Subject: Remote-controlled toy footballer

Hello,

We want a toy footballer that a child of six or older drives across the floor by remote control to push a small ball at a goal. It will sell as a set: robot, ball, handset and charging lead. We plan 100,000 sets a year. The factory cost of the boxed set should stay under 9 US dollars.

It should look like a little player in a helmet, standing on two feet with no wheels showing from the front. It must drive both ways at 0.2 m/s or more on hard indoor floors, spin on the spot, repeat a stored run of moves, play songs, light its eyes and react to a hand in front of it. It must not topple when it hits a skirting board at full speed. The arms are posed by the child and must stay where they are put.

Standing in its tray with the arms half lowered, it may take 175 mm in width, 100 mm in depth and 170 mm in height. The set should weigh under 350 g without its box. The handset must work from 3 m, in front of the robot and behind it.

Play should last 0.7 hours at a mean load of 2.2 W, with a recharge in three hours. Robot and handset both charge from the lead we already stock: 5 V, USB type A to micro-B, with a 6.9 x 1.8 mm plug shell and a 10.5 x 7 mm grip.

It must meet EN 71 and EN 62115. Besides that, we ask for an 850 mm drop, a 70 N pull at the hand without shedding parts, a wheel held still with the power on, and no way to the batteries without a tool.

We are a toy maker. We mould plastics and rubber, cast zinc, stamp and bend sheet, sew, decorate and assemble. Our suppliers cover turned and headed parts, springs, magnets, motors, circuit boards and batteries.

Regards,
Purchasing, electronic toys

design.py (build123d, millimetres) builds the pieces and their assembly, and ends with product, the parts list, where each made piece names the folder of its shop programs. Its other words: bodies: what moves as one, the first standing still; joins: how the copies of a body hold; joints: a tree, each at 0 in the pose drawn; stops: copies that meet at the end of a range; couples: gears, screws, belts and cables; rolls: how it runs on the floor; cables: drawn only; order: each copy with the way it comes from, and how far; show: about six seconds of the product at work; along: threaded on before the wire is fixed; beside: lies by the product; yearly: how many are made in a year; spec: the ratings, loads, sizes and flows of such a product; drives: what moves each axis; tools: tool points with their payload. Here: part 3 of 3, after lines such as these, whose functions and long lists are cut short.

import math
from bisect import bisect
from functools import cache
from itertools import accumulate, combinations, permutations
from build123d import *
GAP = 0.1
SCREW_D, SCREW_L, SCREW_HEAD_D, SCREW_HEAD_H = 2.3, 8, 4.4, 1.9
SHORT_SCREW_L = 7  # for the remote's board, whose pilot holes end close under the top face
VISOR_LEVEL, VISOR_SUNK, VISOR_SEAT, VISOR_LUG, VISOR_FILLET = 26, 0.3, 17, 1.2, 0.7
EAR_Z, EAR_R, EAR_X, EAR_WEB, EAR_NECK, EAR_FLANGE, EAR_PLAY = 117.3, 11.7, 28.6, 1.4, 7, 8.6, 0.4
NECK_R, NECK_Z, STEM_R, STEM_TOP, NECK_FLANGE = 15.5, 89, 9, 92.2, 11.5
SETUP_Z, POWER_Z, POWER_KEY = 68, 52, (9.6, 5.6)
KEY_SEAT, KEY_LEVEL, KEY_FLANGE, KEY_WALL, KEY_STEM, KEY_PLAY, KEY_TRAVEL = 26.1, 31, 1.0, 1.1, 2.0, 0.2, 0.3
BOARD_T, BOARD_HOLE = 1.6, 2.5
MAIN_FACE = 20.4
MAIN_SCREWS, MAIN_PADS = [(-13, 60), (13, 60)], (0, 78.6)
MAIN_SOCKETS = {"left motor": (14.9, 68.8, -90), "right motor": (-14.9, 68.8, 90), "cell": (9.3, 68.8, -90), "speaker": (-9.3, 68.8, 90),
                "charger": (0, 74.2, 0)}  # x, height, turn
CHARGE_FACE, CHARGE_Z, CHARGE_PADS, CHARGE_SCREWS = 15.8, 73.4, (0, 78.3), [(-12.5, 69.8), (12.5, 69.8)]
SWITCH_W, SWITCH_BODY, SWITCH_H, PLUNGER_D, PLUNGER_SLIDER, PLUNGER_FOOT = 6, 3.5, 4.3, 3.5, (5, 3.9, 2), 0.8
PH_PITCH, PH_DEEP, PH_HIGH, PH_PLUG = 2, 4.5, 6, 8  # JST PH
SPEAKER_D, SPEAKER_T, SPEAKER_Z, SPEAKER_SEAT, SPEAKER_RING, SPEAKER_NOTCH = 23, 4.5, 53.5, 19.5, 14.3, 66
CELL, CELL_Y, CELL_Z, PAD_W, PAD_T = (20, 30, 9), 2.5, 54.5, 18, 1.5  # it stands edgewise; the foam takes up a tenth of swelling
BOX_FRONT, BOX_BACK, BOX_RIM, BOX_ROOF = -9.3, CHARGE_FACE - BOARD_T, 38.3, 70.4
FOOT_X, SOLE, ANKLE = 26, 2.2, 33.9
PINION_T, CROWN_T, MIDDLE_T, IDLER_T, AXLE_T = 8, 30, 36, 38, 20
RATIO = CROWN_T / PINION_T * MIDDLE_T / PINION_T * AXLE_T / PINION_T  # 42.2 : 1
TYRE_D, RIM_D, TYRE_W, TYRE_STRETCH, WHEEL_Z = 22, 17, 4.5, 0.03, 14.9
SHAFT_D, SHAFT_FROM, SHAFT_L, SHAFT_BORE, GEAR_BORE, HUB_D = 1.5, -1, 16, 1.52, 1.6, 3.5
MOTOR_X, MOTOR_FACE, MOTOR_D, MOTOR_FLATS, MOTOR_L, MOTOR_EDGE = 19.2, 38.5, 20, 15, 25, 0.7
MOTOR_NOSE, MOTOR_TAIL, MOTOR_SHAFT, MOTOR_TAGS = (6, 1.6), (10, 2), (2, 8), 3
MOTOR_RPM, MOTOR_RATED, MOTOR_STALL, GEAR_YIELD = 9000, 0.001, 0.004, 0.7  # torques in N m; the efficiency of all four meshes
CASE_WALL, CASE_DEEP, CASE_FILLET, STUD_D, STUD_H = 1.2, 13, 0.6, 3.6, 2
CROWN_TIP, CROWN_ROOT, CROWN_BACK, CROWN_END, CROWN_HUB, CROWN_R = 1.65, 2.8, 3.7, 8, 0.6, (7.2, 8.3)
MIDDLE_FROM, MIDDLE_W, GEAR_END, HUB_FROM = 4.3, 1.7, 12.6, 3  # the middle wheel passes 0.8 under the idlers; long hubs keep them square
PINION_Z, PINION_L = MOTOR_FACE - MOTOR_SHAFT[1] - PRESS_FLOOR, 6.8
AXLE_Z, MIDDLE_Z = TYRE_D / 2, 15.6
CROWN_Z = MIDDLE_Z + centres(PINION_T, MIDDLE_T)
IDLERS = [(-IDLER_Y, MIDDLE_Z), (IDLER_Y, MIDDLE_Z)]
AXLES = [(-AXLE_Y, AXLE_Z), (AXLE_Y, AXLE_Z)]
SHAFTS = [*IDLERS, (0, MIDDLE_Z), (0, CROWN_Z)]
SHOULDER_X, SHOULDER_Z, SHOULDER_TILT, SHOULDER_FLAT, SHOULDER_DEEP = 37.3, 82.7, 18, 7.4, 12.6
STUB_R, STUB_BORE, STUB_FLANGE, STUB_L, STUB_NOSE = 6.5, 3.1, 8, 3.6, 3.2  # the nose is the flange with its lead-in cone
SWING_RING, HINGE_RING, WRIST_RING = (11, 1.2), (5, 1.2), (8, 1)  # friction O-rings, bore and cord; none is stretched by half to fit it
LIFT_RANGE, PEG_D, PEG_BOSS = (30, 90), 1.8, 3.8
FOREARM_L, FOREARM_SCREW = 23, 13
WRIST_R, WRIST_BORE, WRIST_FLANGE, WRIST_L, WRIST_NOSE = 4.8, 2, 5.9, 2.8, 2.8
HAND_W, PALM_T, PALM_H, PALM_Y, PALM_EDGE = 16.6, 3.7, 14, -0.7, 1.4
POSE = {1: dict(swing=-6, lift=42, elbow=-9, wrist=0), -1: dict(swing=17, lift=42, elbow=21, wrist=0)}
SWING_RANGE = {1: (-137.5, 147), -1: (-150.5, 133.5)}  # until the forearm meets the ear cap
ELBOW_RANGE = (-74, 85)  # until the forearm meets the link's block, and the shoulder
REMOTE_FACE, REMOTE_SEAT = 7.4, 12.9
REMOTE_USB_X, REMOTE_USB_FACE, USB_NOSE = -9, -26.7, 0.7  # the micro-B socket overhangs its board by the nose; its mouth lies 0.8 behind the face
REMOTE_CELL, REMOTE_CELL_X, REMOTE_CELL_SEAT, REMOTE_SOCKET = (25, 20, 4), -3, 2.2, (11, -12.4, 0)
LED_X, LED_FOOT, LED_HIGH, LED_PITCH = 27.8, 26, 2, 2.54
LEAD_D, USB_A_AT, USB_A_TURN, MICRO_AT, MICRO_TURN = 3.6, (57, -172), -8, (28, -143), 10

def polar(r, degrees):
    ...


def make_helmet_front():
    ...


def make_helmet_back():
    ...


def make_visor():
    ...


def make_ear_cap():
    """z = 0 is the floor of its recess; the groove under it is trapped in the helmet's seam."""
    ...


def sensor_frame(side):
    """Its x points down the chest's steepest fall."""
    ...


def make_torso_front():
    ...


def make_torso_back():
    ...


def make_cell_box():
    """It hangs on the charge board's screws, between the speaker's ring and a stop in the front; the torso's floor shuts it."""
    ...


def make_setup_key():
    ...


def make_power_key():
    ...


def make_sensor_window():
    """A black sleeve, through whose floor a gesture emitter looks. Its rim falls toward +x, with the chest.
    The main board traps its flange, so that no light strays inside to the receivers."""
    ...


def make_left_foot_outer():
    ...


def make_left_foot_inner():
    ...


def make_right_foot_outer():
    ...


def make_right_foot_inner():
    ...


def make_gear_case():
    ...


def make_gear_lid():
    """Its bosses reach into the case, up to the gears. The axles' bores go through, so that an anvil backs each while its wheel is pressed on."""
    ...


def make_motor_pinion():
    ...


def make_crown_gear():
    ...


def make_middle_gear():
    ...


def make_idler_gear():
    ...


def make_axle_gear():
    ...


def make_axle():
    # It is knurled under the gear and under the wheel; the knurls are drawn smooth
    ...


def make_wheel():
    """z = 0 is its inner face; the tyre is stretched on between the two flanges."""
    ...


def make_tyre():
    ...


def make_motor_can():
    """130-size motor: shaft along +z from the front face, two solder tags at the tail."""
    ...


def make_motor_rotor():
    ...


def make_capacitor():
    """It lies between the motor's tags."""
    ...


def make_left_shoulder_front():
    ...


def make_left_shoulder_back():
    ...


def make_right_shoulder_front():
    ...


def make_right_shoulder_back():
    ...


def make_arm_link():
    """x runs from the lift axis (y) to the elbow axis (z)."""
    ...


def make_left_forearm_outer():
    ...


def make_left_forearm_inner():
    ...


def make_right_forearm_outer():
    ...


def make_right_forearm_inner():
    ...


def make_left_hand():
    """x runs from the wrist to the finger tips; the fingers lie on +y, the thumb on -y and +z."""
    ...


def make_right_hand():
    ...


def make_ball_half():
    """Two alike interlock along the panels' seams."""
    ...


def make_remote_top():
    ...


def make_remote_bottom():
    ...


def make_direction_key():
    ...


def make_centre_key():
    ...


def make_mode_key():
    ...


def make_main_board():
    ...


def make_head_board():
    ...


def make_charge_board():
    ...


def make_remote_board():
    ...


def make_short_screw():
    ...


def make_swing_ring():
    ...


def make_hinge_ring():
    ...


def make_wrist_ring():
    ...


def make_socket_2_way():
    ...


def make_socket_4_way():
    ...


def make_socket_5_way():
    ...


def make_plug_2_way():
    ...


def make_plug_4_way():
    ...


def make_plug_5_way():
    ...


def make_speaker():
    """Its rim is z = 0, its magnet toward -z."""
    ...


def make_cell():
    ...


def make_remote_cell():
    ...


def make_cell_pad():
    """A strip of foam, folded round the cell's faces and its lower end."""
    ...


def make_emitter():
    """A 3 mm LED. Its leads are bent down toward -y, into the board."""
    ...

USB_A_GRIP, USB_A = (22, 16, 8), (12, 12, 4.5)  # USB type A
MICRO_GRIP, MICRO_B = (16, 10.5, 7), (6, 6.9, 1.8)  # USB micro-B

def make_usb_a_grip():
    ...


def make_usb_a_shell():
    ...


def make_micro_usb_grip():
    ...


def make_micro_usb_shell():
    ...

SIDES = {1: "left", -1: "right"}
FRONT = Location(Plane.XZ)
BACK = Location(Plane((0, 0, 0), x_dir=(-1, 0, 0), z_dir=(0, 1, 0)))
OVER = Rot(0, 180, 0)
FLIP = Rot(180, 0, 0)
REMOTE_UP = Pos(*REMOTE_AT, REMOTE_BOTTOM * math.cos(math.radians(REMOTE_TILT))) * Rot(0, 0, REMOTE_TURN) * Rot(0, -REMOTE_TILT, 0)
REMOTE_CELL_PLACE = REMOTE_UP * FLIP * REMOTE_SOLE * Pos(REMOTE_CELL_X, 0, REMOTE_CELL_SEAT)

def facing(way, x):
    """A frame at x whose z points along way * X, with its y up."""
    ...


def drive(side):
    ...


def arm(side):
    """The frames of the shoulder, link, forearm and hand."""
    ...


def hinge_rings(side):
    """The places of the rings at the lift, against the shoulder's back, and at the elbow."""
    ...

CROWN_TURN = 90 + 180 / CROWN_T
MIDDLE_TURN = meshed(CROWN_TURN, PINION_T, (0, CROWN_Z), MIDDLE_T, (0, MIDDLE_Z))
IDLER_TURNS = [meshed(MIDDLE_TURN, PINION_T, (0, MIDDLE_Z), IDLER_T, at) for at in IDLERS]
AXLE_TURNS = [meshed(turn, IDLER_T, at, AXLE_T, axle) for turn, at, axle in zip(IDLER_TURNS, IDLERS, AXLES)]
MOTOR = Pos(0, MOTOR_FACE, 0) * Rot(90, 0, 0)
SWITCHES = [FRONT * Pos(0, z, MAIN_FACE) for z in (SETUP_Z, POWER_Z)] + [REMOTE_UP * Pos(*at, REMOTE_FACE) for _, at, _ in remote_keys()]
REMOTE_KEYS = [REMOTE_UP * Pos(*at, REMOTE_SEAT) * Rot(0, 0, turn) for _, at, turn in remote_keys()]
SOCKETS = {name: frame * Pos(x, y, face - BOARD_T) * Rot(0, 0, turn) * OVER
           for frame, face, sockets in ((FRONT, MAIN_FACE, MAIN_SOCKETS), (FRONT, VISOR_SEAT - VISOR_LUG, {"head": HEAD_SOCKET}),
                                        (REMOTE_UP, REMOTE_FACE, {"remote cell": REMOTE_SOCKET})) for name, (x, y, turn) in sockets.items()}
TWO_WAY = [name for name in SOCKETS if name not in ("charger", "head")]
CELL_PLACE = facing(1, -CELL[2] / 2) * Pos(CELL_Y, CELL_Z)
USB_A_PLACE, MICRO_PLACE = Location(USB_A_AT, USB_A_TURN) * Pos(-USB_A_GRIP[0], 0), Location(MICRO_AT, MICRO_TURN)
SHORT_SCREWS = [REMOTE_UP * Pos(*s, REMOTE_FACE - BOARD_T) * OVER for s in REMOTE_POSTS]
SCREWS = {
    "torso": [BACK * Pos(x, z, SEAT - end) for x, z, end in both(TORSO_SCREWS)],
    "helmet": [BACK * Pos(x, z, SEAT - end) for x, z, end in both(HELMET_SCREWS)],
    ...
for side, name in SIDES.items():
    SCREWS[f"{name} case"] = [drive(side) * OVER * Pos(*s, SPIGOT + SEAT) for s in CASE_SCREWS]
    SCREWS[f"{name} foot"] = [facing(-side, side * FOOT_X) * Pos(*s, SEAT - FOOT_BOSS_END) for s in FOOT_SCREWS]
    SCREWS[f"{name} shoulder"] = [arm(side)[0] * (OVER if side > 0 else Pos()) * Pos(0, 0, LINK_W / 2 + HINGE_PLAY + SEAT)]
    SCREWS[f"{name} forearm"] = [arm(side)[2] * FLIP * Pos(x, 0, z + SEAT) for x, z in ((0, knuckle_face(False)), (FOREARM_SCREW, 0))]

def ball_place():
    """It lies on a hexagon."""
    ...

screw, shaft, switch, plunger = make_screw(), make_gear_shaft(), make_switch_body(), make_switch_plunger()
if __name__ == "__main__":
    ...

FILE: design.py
    assembly = Compound(children=[
        FRONT * make_torso_front(),  # Torso front-1
        BACK * make_torso_back(),  # Torso back-1
        FRONT * make_helmet_front(),  # Helmet front-1
        BACK * make_helmet_back(),  # Helmet back-1
        FRONT * make_visor(),  # Visor-1
        *[facing(s, s * EAR_X) * Pos(0, EAR_Z) * make_ear_cap() for s in SIDES],  # Ear cap
        FRONT * Pos(0, SETUP_Z, KEY_SEAT) * make_setup_key(),  # Setup key-1
        FRONT * Pos(0, POWER_Z, KEY_SEAT) * make_power_key(),  # Power key-1
        *[FRONT * sensor_frame(s) * make_sensor_window() for s in SIDES],  # Sensor window
        facing(1, FOOT_X) * make_left_foot_outer(),  # Left foot outer-1
        facing(-1, FOOT_X) * make_left_foot_inner(),  # Left foot inner-1
        facing(-1, -FOOT_X) * make_right_foot_outer(),  # Right foot outer-1
        facing(1, -FOOT_X) * make_right_foot_inner(),  # Right foot inner-1
        *[drive(s) * make_gear_case() for s in SIDES],  # Gear case
        *[drive(s) * OVER * make_gear_lid() for s in SIDES],  # Gear lid
        *[drive(s) * MOTOR * make_motor_can() for s in SIDES],  # Motor can
        *[drive(s) * MOTOR * make_motor_rotor() for s in SIDES],  # Motor rotor
        *[drive(s) * MOTOR * Pos(0, 0, -MOTOR_L - MOTOR_TAIL[1] - 1) * make_capacitor() for s in SIDES],  # Capacitor
        *[drive(s) * Pos(0, PINION_Z) * Rot(-90, 0, 0) * make_motor_pinion() for s in SIDES],  # Motor pinion
        *[drive(s) * Location((0, CROWN_Z), CROWN_TURN) * make_crown_gear() for s in SIDES],  # Crown gear
        *[drive(s) * Location((0, MIDDLE_Z), MIDDLE_TURN) * make_middle_gear() for s in SIDES],  # Middle gear
        *[drive(s) * Location(at, turn) * make_idler_gear() for s in SIDES for at, turn in zip(IDLERS, IDLER_TURNS)],  # Idler gear
        *[drive(s) * Location(at, turn) * make_axle_gear() for s in SIDES for at, turn in zip(AXLES, AXLE_TURNS)],  # Axle gear
        *[drive(s) * Pos(*at, SHAFT_FROM) * shaft for s in SIDES for at in SHAFTS],  # Gear shaft
        *[drive(s) * Pos(*at) * make_axle() for s in SIDES for at in AXLES],  # Axle
        *[drive(s) * Pos(*at, WHEEL_Z) * make_wheel() for s in SIDES for at in AXLES],  # Wheel
        *[drive(s) * Pos(*at, WHEEL_Z) * make_tyre() for s in SIDES for at in AXLES],  # Tyre
        arm(1)[0] * make_left_shoulder_front(),  # Left shoulder front-1
        arm(1)[0] * OVER * make_left_shoulder_back(),  # Left shoulder back-1
        arm(-1)[0] * OVER * make_right_shoulder_front(),  # Right shoulder front-1
        arm(-1)[0] * make_right_shoulder_back(),  # Right shoulder back-1
        *[arm(s)[1] * make_arm_link() for s in SIDES],  # Arm link
        arm(1)[2] * make_left_forearm_outer(),  # Left forearm outer-1
        arm(1)[2] * FLIP * make_left_forearm_inner(),  # Left forearm inner-1
        arm(-1)[2] * make_right_forearm_outer(),  # Right forearm outer-1
        arm(-1)[2] * FLIP * make_right_forearm_inner(),  # Right forearm inner-1
        *[arm(s)[0] * Pos(-SHOULDER_FLAT - STUB_L / 2) * Rot(0, 90, 0) * make_swing_ring() for s in SIDES],  # Swing ring
        *[place * make_hinge_ring() for s in SIDES for place in hinge_rings(s)],  # Hinge ring
        *[arm(s)[3] * Pos(-(WRIST_L + GAP) / 2) * Rot(0, 90, 0) * make_wrist_ring() for s in SIDES],  # Wrist ring
        arm(1)[3] * make_left_hand(),  # Left hand-1
        arm(-1)[3] * make_right_hand(),  # Right hand-1
        FRONT * Pos(0, 0, MAIN_FACE - BOARD_T) * make_main_board(),  # Main board-1
        FRONT * Pos(0, 0, VISOR_SEAT - VISOR_LUG - BOARD_T) * make_head_board(),  # Head board-1
        BACK * Pos(0, 0, CHARGE_FACE - BOARD_T) * make_charge_board(),  # Charge board-1
        *[place * switch for place in SWITCHES],  # Switch body
        *[place * plunger for place in SWITCHES],  # Switch plunger
        *[SOCKETS[name] * make_socket_2_way() for name in TWO_WAY],  # Socket 2 way
        *[SOCKETS[name] * make_plug_2_way() for name in TWO_WAY],  # Plug 2 way
        SOCKETS["head"] * make_socket_4_way(),  # Socket 4 way-1
        SOCKETS["head"] * make_plug_4_way(),  # Plug 4 way-1
        SOCKETS["charger"] * make_socket_5_way(),  # Socket 5 way-1
        SOCKETS["charger"] * make_plug_5_way(),  # Plug 5 way-1
        BACK * Pos(0, SPEAKER_Z, SPEAKER_SEAT) * make_speaker(),  # Speaker-1
        BACK * make_cell_box(),  # Cell box-1
        CELL_PLACE * make_cell_pad(),  # Cell pad-1
        CELL_PLACE * make_cell(),  # Cell-1
        *[ball_place() * turn * make_ball_half() for turn in (Pos(), OVER)],  # Ball half
        REMOTE_UP * make_remote_top(),  # Remote top-1
        REMOTE_UP * FLIP * make_remote_bottom(),  # Remote bottom-1
        REMOTE_UP * Pos(0, 0, REMOTE_FACE - BOARD_T) * make_remote_board(),  # Remote board-1
        *[place * make_direction_key() for place in REMOTE_KEYS[:4]],  # Direction key
        REMOTE_KEYS[4] * make_centre_key(),  # Centre key-1
        *[place * make_mode_key() for place in REMOTE_KEYS[5:]],  # Mode key
        REMOTE_CELL_PLACE * make_remote_cell(),  # Remote cell-1
        REMOTE_UP * Pos(LED_X, 0, REMOTE_FACE + LED_HIGH) * Rot(0, 90, 0) * Rot(0, 0, 90) * make_emitter(),  # Emitter-1
        USB_A_PLACE * make_usb_a_grip(),  # USB A grip-1
        USB_A_PLACE * Pos(USB_A_GRIP[0], 0, USB_A_GRIP[2] / 2) * make_usb_a_shell(),  # USB A shell-1
        MICRO_PLACE * make_micro_usb_grip(),  # Micro USB grip-1
        MICRO_PLACE * Pos(MICRO_GRIP[0], 0, MICRO_GRIP[2] / 2) * make_micro_usb_shell(),  # Micro USB shell-1
        *[place * screw for places in SCREWS.values() for place in places],  # Screw
        *[place * make_short_screw() for place in SHORT_SCREWS],  # Short screw
    ])


# ================================================================ product
GREEN, WHITE = "#78c40c plastic", "#f0f0ec plastic"
MOULDED = {
    ("ABS", GREEN): ["Torso front", "Torso back", "Helmet front", "Helmet back", "Left forearm outer", "Left forearm inner",
                     "Right forearm outer", "Right forearm inner", "Ball half"],
    ("ABS", WHITE): ["Ear cap", "Setup key", "Power key", "Left foot outer", "Left foot inner", "Right foot outer", "Right foot inner",
                     "Left shoulder front", "Left shoulder back", "Right shoulder front", "Right shoulder back", "Left hand", "Right hand",
                     "Remote top", "Remote bottom", "Direction key", "Centre key", "Mode key"],
    ("acetal (POM)", "dark grey plastic"): ["Gear case", "Gear lid", "Wheel"],
    ("ABS", "#0c0c10 plastic"): ["Sensor window", "Cell box"],
    ("PC", "#0c0c10 plastic"): ["Visor"],  # smoked, clear to infrared and to the lamps
    ("acetal (POM)", "white plastic"): ["Motor pinion", "Middle gear", "Axle gear"],
    ("PA6", "#e4dcc0 plastic"): ["Crown gear", "Idler gear"],
    ("PA6 GF30", GREEN): ["Arm link"],
    ("rubber NR", "black rubber"): ["Tyre"],
}
MADE = {**MOULDED, ("bolt steel 23MnB4", "nickel"): ["Axle"], ("FR4", "green"): ["Main board", "Head board", "Charge board", "Remote board"]}
MOTOR_NAME = "brushed DC motor, size 130, 3.7 V, 9000 rpm, 1 mN m, 2 W, with a knurled shaft"
SWITCH_NAME = "tact switch 6 x 6 x 4.3, 1.6 N, with its return dome"
LEAD_NAME = "USB charging lead 5 V, {} plug"
BOUGHT = {
    "Screw": {"bought": f"TAPPING {SCREW_D}x{SCREW_L}"},
    "Short screw": {"bought": f"TAPPING {SCREW_D}x{SHORT_SCREW_L}"},
    "Gear shaft": {"bought": f"ISO2338 {SHAFT_D}x{SHAFT_L}"},
    "Swing ring": {"bought": "ORING {}x{}".format(*SWING_RING)},
    "Hinge ring": {"bought": "ORING {}x{}".format(*HINGE_RING)},
    "Wrist ring": {"bought": "ORING {}x{}".format(*WRIST_RING)},
    "Emitter": {"bought": "LED 3 mm infrared 940 nm", "finish": "clear", "material": "epoxy", "grams": 0.1},
    "Motor can": {"bought": MOTOR_NAME, "finish": "zinc steel", "material": "steel", "grams": 12},
    "Motor rotor": {"bought": MOTOR_NAME, "finish": "steel", "material": "steel", "grams": 5},
    "Capacitor": {"bought": "ceramic suppression capacitor 100 nF 50 V", "finish": "#c87828 plastic", "material": "ceramic", "grams": 0.1},
    "Switch body": {"bought": SWITCH_NAME, "finish": "black plastic", "material": "PA6", "grams": 0.2},
    "Switch plunger": {"bought": SWITCH_NAME, "finish": "black plastic", "material": "PA6", "grams": 0.03},
    **{f"{part} {n} way": {"bought": f"JST PH {part.lower()}, {n} way, 2 A", "finish": "white plastic", "material": "PA6", "grams": 0.05 * n}
       for part in ("Socket", "Plug") for n in (2, 4, 5)},
    "Speaker": {"bought": "speaker 23 mm, 8 ohm 0.5 W", "finish": "zinc steel", "material": "steel", "grams": 3},
    "Cell": {"bought": "lithium polymer cell 902030, 3.7 V 0.5 Ah, with protection board and thermistor", "finish": "aluminium",
             "material": "aluminium", "grams": 11},
    "Remote cell": {"bought": "lithium polymer cell 402025, 3.7 V 0.15 Ah, with protection board and thermistor", "finish": "aluminium",
                    "material": "aluminium", "grams": 4},
    "Cell pad": {"bought": "self-adhesive PU foam tape, 18 wide, 1.5 thick", "finish": "black foam", "material": "foam", "grams": 0.2},
    "USB A grip": {"bought": LEAD_NAME.format("type A"), "finish": "black plastic", "material": "PVC", "grams": 4},
    "USB A shell": {"bought": LEAD_NAME.format("type A"), "finish": "nickel", "material": "steel", "grams": 1},
    "Micro USB grip": {"bought": LEAD_NAME.format("micro-B"), "finish": "black plastic", "material": "PVC", "grams": 2},
    "Micro USB shell": {"bought": LEAD_NAME.format("micro-B"), "finish": "nickel", "material": "steel", "grams": 0.3},
}
X, Y, Z = Vector(1, 0, 0), Vector(0, 1, 0), Vector(0, 0, 1)


def copies(piece, *numbers):
    return [f"{piece}-{n}" for n in numbers]


def screws(where):
    first = sum(len(places) for places in list(SCREWS.values())[: list(SCREWS).index(where)])
    return copies("Screw", *range(first + 1, first + len(SCREWS[where]) + 1))


def point(frame, *xyz):
    return (frame * Pos(*xyz)).position


def way(frame, *xyz):
    return point(frame, *xyz) - frame.position


def put(names, source=None, travel=30):
    return {"put": [names] if isinstance(names, str) else names, **({"from": source, "travel": travel} if source is not None else {})}


def group(name, *steps):
    return {"group": name, "steps": list(steps)}


bodies, joins, joints, stops, couples, drives, wheels, order = {"frame": ["Torso front-1"]}, [], [], [], [], [], [], []


def hinge(name, on, moving, at, axis, **words):
    bodies[name] = moving
    joints.append({"name": name, "type": "hinge", "on": on, "moves": name, "at": at, "axis": axis, **words})


def mesh(follower, driver, ratio, *between):
    couples.append({"follows": follower, "drive": driver, "ratio": ratio, "between": list(between)})

for n, (side, name) in enumerate(SIDES.items(), 1):
    # The drive: pinion, crown, middle gear, and an idler to each of the foot's two axles.
    frame, out, Name = drive(side), X * side, name.capitalize()
    can, rotor, pinion, crown, middle, case = (f"{piece}-{n}"
                                               for piece in ("Motor can", "Motor rotor", "Motor pinion", "Crown gear", "Middle gear", "Gear case"))
    pair = (2 * n - 1, 2 * n)
    hinge(f"{name} rotor", "frame", [rotor, pinion], point(frame, 0, MOTOR_FACE, 0), Z)
    hinge(f"{name} crown", "frame", [crown], point(frame, 0, CROWN_Z, CROWN_BACK), X)
    hinge(f"{name} middle gear", "frame", [middle], point(frame, 0, MIDDLE_Z, MIDDLE_FROM), X)
    for end, (k, idler_at, axle_at) in zip(("front", "rear"), list(zip(pair, IDLERS, AXLES))[::side]):
        axle, gear, wheel, tyre, idler = (f"{piece}-{k}" for piece in ("Axle", "Axle gear", "Wheel", "Tyre", "Idler gear"))
        hinge(f"{name} {end} idler", "frame", [idler], point(frame, *idler_at, GEAR_END - 1), X)
        hinge(f"{name} {end} wheel", "frame", [axle, gear, wheel, tyre], point(frame, *axle_at, CASE_DEEP), X)
        wheels.append([f"{name} {end} wheel", tyre])
        joins += [[gear, axle, "press"], [wheel, axle, "press"]]  # on the knurls; the tyre is stretched onto the wheel's flats
        if end == "front":
            mesh(f"{name} front idler", f"{name} front wheel", -AXLE_T / IDLER_T, idler, gear)
            mesh(f"{name} middle gear", f"{name} front idler", -IDLER_T / PINION_T, middle, idler)
        else:
            mesh(f"{name} rear idler", f"{name} middle gear", -PINION_T / IDLER_T, idler, middle)
            mesh(f"{name} rear wheel", f"{name} rear idler", -IDLER_T / AXLE_T, gear, idler)
        order += [group(f"axle {k}", put(axle), put(gear, -out)), group(f"wheel {k}", put(wheel), put(tyre, -out))]
    mesh(f"{name} crown", f"{name} middle gear", -MIDDLE_T / PINION_T, crown, middle)
    mesh(f"{name} rotor", f"{name} crown", -side * CROWN_T / PINION_T, pinion, crown)
    joins += [[pinion, rotor, "press"], [f"Capacitor-{n}", can, "solder"]]
    # One motor turns both wheels of its foot, and they share this torque. Peak is the stalled motor, and speed that under the rated load.
    drives.append({"joint": f"{name} front wheel", "by": [can, rotor], "rated": round(MOTOR_RATED * RATIO * GEAR_YIELD, 3),
                   "peak": round(MOTOR_STALL * RATIO * GEAR_YIELD, 3),
                   "speed": round(MOTOR_RPM * 6 / RATIO), "brake": False})
    order += [
        group(f"{name} motor", put([can, rotor]), put(pinion, -Z), put(f"Capacitor-{n}", Z)),
        group(f"{name} drive", put(case), put(copies("Gear shaft", *range(4 * n - 3, 4 * n + 1)), -out), *[put(f"@axle {k}", -out) for k in pair],
              put(copies("Idler gear", *pair), -out),
              put(middle, -out), put(crown, -out), put(f"@{name} motor", -out), put(f"Gear lid-{n}", -out), put(screws(f"{name} case"), -out),
              *[put(f"@wheel {k}", out) for k in pair]),
        group(f"{name} foot", put(f"{Name} foot outer-1"), put(f"@{name} drive", -out, 40), put(f"{Name} foot inner-1", -out),
              put(screws(f"{name} foot"), -out, 40)),
    ]

    # The arm is posed by hand, and a squeezed O-ring brakes each of its four joints.
    shoulder, link, forearm, hand = arm(side)
    front, back, outer, inner = (f"{Name} {piece}-1" for piece in ("shoulder front", "shoulder back", "forearm outer", "forearm inner"))
    eye, claw = f"Arm link-{n}", f"{Name} hand-1"
    swing_ring, wrist_ring, (lift_ring, elbow_ring) = f"Swing ring-{n}", f"Wrist ring-{n}", copies("Hinge ring", *pair)
    ahead, under, pose = way(shoulder, 0, 0, side), way(forearm, 0, 0, -1), POSE[side]
    lift, elbow = [a - pose["lift"] for a in LIFT_RANGE], [a - pose["elbow"] for a in ELBOW_RANGE]
    swing = [a - pose["swing"] for a in SWING_RANGE[side]]
    hinge(f"{name} swing", "frame", [front, back, swing_ring, *screws(f"{name} shoulder")], point(shoulder, -SHOULDER_FLAT - 1.5, 0, 0),
          way(shoulder, -side, 0, 0), range=swing, holds_by=[swing_ring, "Torso front-1"])
    hinge(f"{name} lift", f"{name} swing", [eye, lift_ring, elbow_ring], shoulder.position, way(shoulder, 0, 0, 1), range=lift,
          holds_by=[lift_ring, back])
    hinge(f"{name} elbow", f"{name} lift", [outer, inner, *screws(f"{name} forearm")], forearm.position, under * side, range=elbow,
          holds_by=[elbow_ring, inner])
    hinge(f"{name} wrist", f"{name} elbow", [claw, wrist_ring], point(forearm, FOREARM_L - 1, 0, 0), way(forearm, 1, 0, 0),
          holds_by=[wrist_ring, outer])
    stops += [{"joint": f"{name} lift", "at": a, "between": [eye, front]} for a in lift]
    stops += [{"joint": f"{name} elbow", "at": a, "between": [outer, other]} for a, other in zip(elbow, (eye, front))]
    stops += [{"joint": f"{name} swing", "at": a, "between": [inner, f"Ear cap-{n}"]} for a in swing]
    order += [
        group(f"{name} hand", put(claw), put(wrist_ring, way(forearm, -1, 0, 0), 10)),
        group(f"{name} arm", put(outer), put(eye, under), put(elbow_ring, under), put(f"@{name} hand", under), put(inner, under),
              put(screws(f"{name} forearm"), under), put(front, ahead), put(lift_ring, -ahead), put(back, -ahead),
              put(screws(f"{name} shoulder"), -ahead), put(swing_ring, way(shoulder, -1, 0, 0), 10)),
    ]

KEYS = ["Setup key-1", "Power key-1", *copies("Direction key", 1, 2, 3, 4), "Centre key-1", *copies("Mode key", 1, 2)]
KEY_NAMES = ["setup key", "power key", "forward key", "left key", "back key", "right key", "program key", "music key", "dance key"]
for n, (name, cap, place) in enumerate(zip(KEY_NAMES, KEYS, SWITCHES), 1):
    body, plunger = f"Switch body-{n}", f"Switch plunger-{n}"
    bodies[name] = [cap, plunger]  # the cap only rests on the plunger, and can float out by KEY_FLOAT until its flange meets the shell
    joints.append({"name": name, "type": "slide", "on": "frame", "moves": name, "at": point(place, 0, 0, SWITCH_H), "axis": way(place, 0, 0, -1),
                   "range": [0, KEY_TRAVEL], "holds_by": [plunger, body]})
    stops += [{"joint": name, "at": at, "between": [plunger, body]} for at in (0, KEY_TRAVEL)]
    joins.append([body, "Main board-1" if n < 3 else "Remote board-1", "solder"])

SOCKET_COPIES, PLUG_COPIES = ([*copies(f"{part} 2 way", 1, 2, 3, 4), f"{part} 5 way-1", f"{part} 4 way-1", f"{part} 2 way-5"]
                              for part in ("Socket", "Plug"))  # five on the main board, one in the head and one in the remote
joins += [[s, f"{on} board-1", "solder"] for s, on in zip([*SOCKET_COPIES, "Emitter-1"], ["Main"] * 5 + ["Head", "Remote", "Remote"])]
joins += [[p, s, "press"] for p, s in zip(PLUG_COPIES, SOCKET_COPIES)]  # a plug holds by its friction lock, and pulls out by hand
joins += [["Speaker-1", "Torso back-1", "glue"], ["Ball half-1", "Ball half-2", "glue"]]
# The double-sided tape under the remote's cell is too thin to draw
joins += [["Cell pad-1", "Cell-1", "glue"], ["Remote cell-1", "Remote bottom-1", "glue"]]
UP = way(REMOTE_UP, 0, 0, 1)
switch_steps = lambda numbers, source: [put([f"Switch body-{n}", f"Switch plunger-{n}"], source) for n in numbers]
order += [
    group("main board", put("Main board-1"), *switch_steps((1, 2), -Y), put(SOCKET_COPIES[:5], Y)),
    group("cell", put("Cell-1"), put("Cell pad-1", -Z, 35), put("Cell box-1", Z, 35)),
    group("back", put("Torso back-1"), put("Speaker-1", -Y, 40), put("Charge board-1", -Y, 40), put("@cell", -Y, 40),
          put(screws("charge board"), -Y, 40)),
    group("head board", put("Head board-1"), put(SOCKET_COPIES[5], Y)),
    group("face", put("Helmet front-1"), put("Visor-1", Y, 40), put("@head board", Y), put(screws("head board"), Y)),
    group("remote board", put("Remote board-1"), *switch_steps(range(3, 10), UP), put("Emitter-1", UP), put(SOCKET_COPIES[6], -UP)),
    group("remote base", put("Remote bottom-1"), put("Remote cell-1", Z)),
    group("remote", put("Remote top-1"), put(KEYS[2:], -UP), {"put": ["@remote board"], "path": [way(REMOTE_UP, 0, USB_NOSE, 0), UP * -30]},
          put(copies("Short screw", 1, 2), -UP), put(PLUG_COPIES[6], -UP), put("@remote base", -UP), put(screws("remote"), -UP)),
    group("ball", put("Ball half-1"), put("Ball half-2", way(ball_place(), 0, 0, -1))),
    put("Torso front-1"), put(KEYS[:2] + copies("Sensor window", 1, 2), Y, 40), put("@main board", Y, 40), put(screws("main board"), Y, 40),
    put("@left foot", Y, 70), put("@right foot", Y, 70), put("@left arm", Y), put("@right arm", Y), put(PLUG_COPIES[:5], Y, 40),
    put("@back", Y, 50), put(screws("torso"), Y, 50),
    put("@face", -Y, 40), put(PLUG_COPIES[5], Y), put(copies("Ear cap", 1, 2), Y), put("Helmet back-1", Y, 50), put(screws("helmet"), Y, 50),
    put("@remote", Z, 50), put("@ball", Z, 50), put(["USB A grip-1", "USB A shell-1"], Z), put(["Micro USB grip-1", "Micro USB shell-1"], Z),
]


def wire(colour, *stations, d=0.9):
    return {"d": d, "finish": f"{colour} plastic", "through": [["frame", Vector(p), Vector(heading).normalized()] for p, heading in stations]}


def lead_from(name, dx=0, dz=0):
    x, z, _ = MAIN_SOCKETS[name]
    return (x + dx, BOARD_T + PH_PLUG - MAIN_FACE, z + dz), Y


def fold(place):
    """Slack folded up through the neck, so that the lead can be plugged in while the back is held 55 mm open."""
    x, y, r = place * WIRE_PITCH, FOLD_Y, FOLD_R
    return [((x, -y, FOLD_FROM), Z), ((x, -y, FOLD_TOP - r), Z), ((x, r - y, FOLD_TOP), Y), ((x, 2 * r - y, FOLD_TOP - r), -Z),
            ((x, y, STEM_TOP + 2), -Z), ((x, y, FOLD_FROM), -Z)]


# Supply: CELL, 3.7 V from the 0.5 Ah cell, 0.6 A mean and about 2 A with both motors stalled, by the "cell" pair to the main board,
#   where transistor Q1 (4 A) passes it on as VBAT.
#   VBUS, 5 V 0.25 A from the charging lead, feeds the charge board's charger and its red lamp, and shuts Q1: the robot is off while it charges.
#   The five "charger" wires carry the rear receiver's signal and supply, VBUS, ground and the charging current.
# Left and right motor: a DRV8837 bridge (1.8 A) each on the main board, 0.4 A at the rated torque and 1.2 A stalled, by the "left motor" and
#   "right motor" pairs. On the floor the tyres slip at a tenth of the stalled torque, 0.25 A.
#   Each bridge is fed through a resettable fuse (holds 0.4 A, trips at 0.8 A). The controller reads the drop across it, and stops a held motor.
# Speaker: the voice chip's bridge output, 0.5 W, by the "speaker" pair.
# Eye lamps, 13 mA, and front receiver, 1 mA: a pin of the controller each, by the four "head" wires (lamps, ground, signal, receiver's supply).
# Both keys and both gesture emitters (13 mA, 38 kHz) sit on the main board; the front receiver hears their echo from a hand.
# The power key puts bridges and receivers to sleep. There are no brakes or encoders.
# Remote: 3.7 V from its 0.15 Ah cell, 0.1 A in pulses, charged at 0.1 A through its own socket, with a red lamp.
# Each cell's thermistor is read by its own protection board, so a cell has two leads.
TAG_X, TAG_Z = MOTOR_X - 1.2, MOTOR_FACE + MOTOR_L + MOTOR_TAIL[1] + 1.3
WIRE_PITCH, FOLD_Y, FOLD_R, FOLD_FROM, FOLD_TOP = 1.1, 2.8, 4.2, 86, 112
cables = []
for k, colour in ((-1, "black"), (1, "red")):
    for side, name in SIDES.items():
        up, down = Vector(side * (14.9 - 1.1 * k), -7, 76 + k), Vector(side * 11.3, k * MOTOR_TAGS, 76 + k)
        crest = (up + down + Z * (down - up).length) / 2
        cables.append(wire(colour, lead_from(f"{name} motor", dz=k), (up - Z * 3, Z), (up, Z), (crest, down - up),
                           (down, -Z), ((down.X, down.Y, TAG_Z + 4), -Z), ((down.X + side * 4, down.Y, TAG_Z), X * side),
                           ((side * TAG_X, down.Y, TAG_Z), X * side)))
    rise = -6.6 + 0.9 * k
    cables.append(wire(colour, lead_from("cell", dz=-k), ((9.3, rise, 74), Z), *fold(3.5 + k / 2), ((3.85 + 0.55 * k, CELL_Y, 81), -Z),
                       ((k, CELL_Y, CELL_Z + CELL[1] / 2), -Z)))
    x, y = -9.7 - 0.55 * k, 16.2 + 0.55 * k
    cables.append(wire("yellow", lead_from("speaker", dz=-k), ((-9.3, rise, 74), Z), *fold(-3.5 - k / 2), ((x, 6.5, 70.3), -Z), ((x, 11.5, 65.8), Y),
                       ((-5.6, y, 64.9), (1, 0.1, -0.6)), ((-2.5 + k, SPEAKER_SEAT - 2.4, 60.3 + k / 2), (0.3, 0.4, -1))))
    (x, y, _), foot, along = REMOTE_SOCKET, REMOTE_FACE - BOARD_T - PH_PLUG, way(REMOTE_UP, 1, 0, 0)
    cables.append(wire(colour, (point(REMOTE_CELL_PLACE, REMOTE_CELL[0] / 2, k, REMOTE_CELL[2] / 2), way(REMOTE_CELL_PLACE, 1, 0, 0)),
                       (point(REMOTE_UP, 15, k, -7), UP), (point(REMOTE_UP, 9, k, -1.5), -along), (point(REMOTE_UP, -11, k, -1), -along),
                       (point(REMOTE_UP, -16.5 - k, -5.5, -1), way(REMOTE_UP, 0, -1, 0)), (point(REMOTE_UP, -11, -11 - k, -1.5), along),
                       (point(REMOTE_UP, x - 4, y, foot - 4 + k), along), (point(REMOTE_UP, x - k, y, foot), UP)))
for k, colour in zip(range(-2, 3), ("white", "orange", "blue", "black", "red")):
    cables.append(wire(colour, lead_from("charger", k * PH_PITCH), *fold(k), ((k * PH_PITCH, BOX_BACK, CHARGE_PADS[1]), Y)))
for k, colour in zip((-1.5, -0.5, 0.5, 1.5), ("blue", "black", "white", "red")):  # folded in the helmet, so that the face can be laid aside
    x, wide, plugged = k * WIRE_PITCH, k * PH_PITCH, point(SOCKETS["head"], 0, 0, PH_PLUG)
    cables.append(wire(colour, ((wide, BOARD_T - MAIN_FACE, MAIN_PADS[1]), Y), ((x, -5.3, FOLD_FROM + 1), Z), ((x, -5.3, FOLD_TOP - 2), Z),
                       ((x, 0, plugged.Z - 7), Y), ((wide, 16, plugged.Z - 7), Y), ((wide, 19.5, plugged.Z - 3.5), Z), ((wide, 16, plugged.Z), -Y),
                       (plugged + X * wide, -Y)))
COIL = [(12, -163, 2), (-10, -169, 2), (-29, -162, 2), (-38, -140, 2), (-30, -117, 2), (-11, -123, 2), (8, -149, 2), (29, -135, 2), (46, -134, 2),
        (50, -150, 2), (31, -157, 3), (12, -159, 5),
        (-9, -165, 5.5), (-26, -158, 5.5), (-33, -141, 5), (-25, -126, 3), (-9, -133, 3), (9, -154, 6.5), (28, -142, 8.5), (42, -141, 8.5),
        (44, -152, 8.5), (29, -159, 8), (11, -161, 8.8),
        (-8, -164, 9), (-22, -157, 9), (-27, -144, 7), (-19, -136, 3), (-6, -143, 2), (8, -153, 2)]  # the charging lead, as it lies coiled
COIL = [point(USB_A_PLACE, -7, 0, USB_A_GRIP[2] / 2), *map(Vector, COIL), point(MICRO_PLACE, -7, 0, MICRO_GRIP[2] / 2)]
HEADINGS = [way(USB_A_PLACE, -1, 0, 0), *(b - a for a, b in zip(COIL, COIL[2:])), way(MICRO_PLACE, 1, 0, 0)]
cables.append(wire("black", *zip(COIL, HEADINGS), d=LEAD_D))
TIE = [(7 + a / 150, *polar(1, a)) for a in range(-90, 631, 60)]  # two turns of twist tie round the coil
cables.append(wire("black", *[((x, 10.5 * c - 156, 6.4 + 5.7 * s), (0.4, -10.5 * s, 5.7 * c)) for x, c, s in TIE], d=1.2))

product = {
    "name": "DB01 remote-controlled toy soccer robot",
    "yearly": 100000,
    "pieces": {**{piece: {"folder": piece.lower().replace(" ", "_"), "material": material, "finish": finish}
                  for (material, finish), names in MADE.items() for piece in names}, **BOUGHT},
    "bodies": bodies,
    "joins": joins,
    "joints": joints,
    "stops": stops,
    "couples": couples,
    "drives": drives,
    "rolls": {"along": [0, -1, 0], "wheels": wheels},
    "tools": [{"on": f"{name.capitalize()} hand-1", "at": point(arm(side)[3], PALM_T + 4, 0, 0), "payload_kg": 0.009}
              for side, name in SIDES.items()],
    "beside": ["Ball half-1", "Ball half-2", "Remote bottom-1", "Remote top-1", "USB A grip-1", "Micro USB grip-1"],
    "cables": cables,
    "order": order,
    "show": [
        {"move": {"setup key": KEY_TRAVEL, "forward key": KEY_TRAVEL}, "light": True, "seconds": 0.5},
        {"move": {"setup key": 0, "roll": -50, "left swing": 50, "right swing": -50, "left elbow": 80, "right elbow": 0}, "seconds": 1.2},
        {"move": {"forward key": 0, "roll": 18, "left swing": -40, "right swing": 45, "left elbow": 0, "right elbow": 55}, "seconds": 1.4},
        {"move": {"roll": 0, "left swing": 105, "right swing": 95, "left lift": 30, "right lift": 35, "left elbow": 20, "right elbow": 5,
                  "left wrist": 90, "right wrist": -90}, "seconds": 1.6},
        {"move": {f"{name} {joint}": 0 for name in SIDES.values() for joint in ("swing", "lift", "elbow", "wrist")}, "seconds": 1.3},
    ],
    # The mass is an estimate: 220 g of robot, and 45 g of remote, ball and lead.
    "spec": {"grams": 265, "volts": 3.7, "watts": 2.2, "run_hours": 0.7, "size": [None, None, 150], "use": "toy", "drop_mm": 850},
}
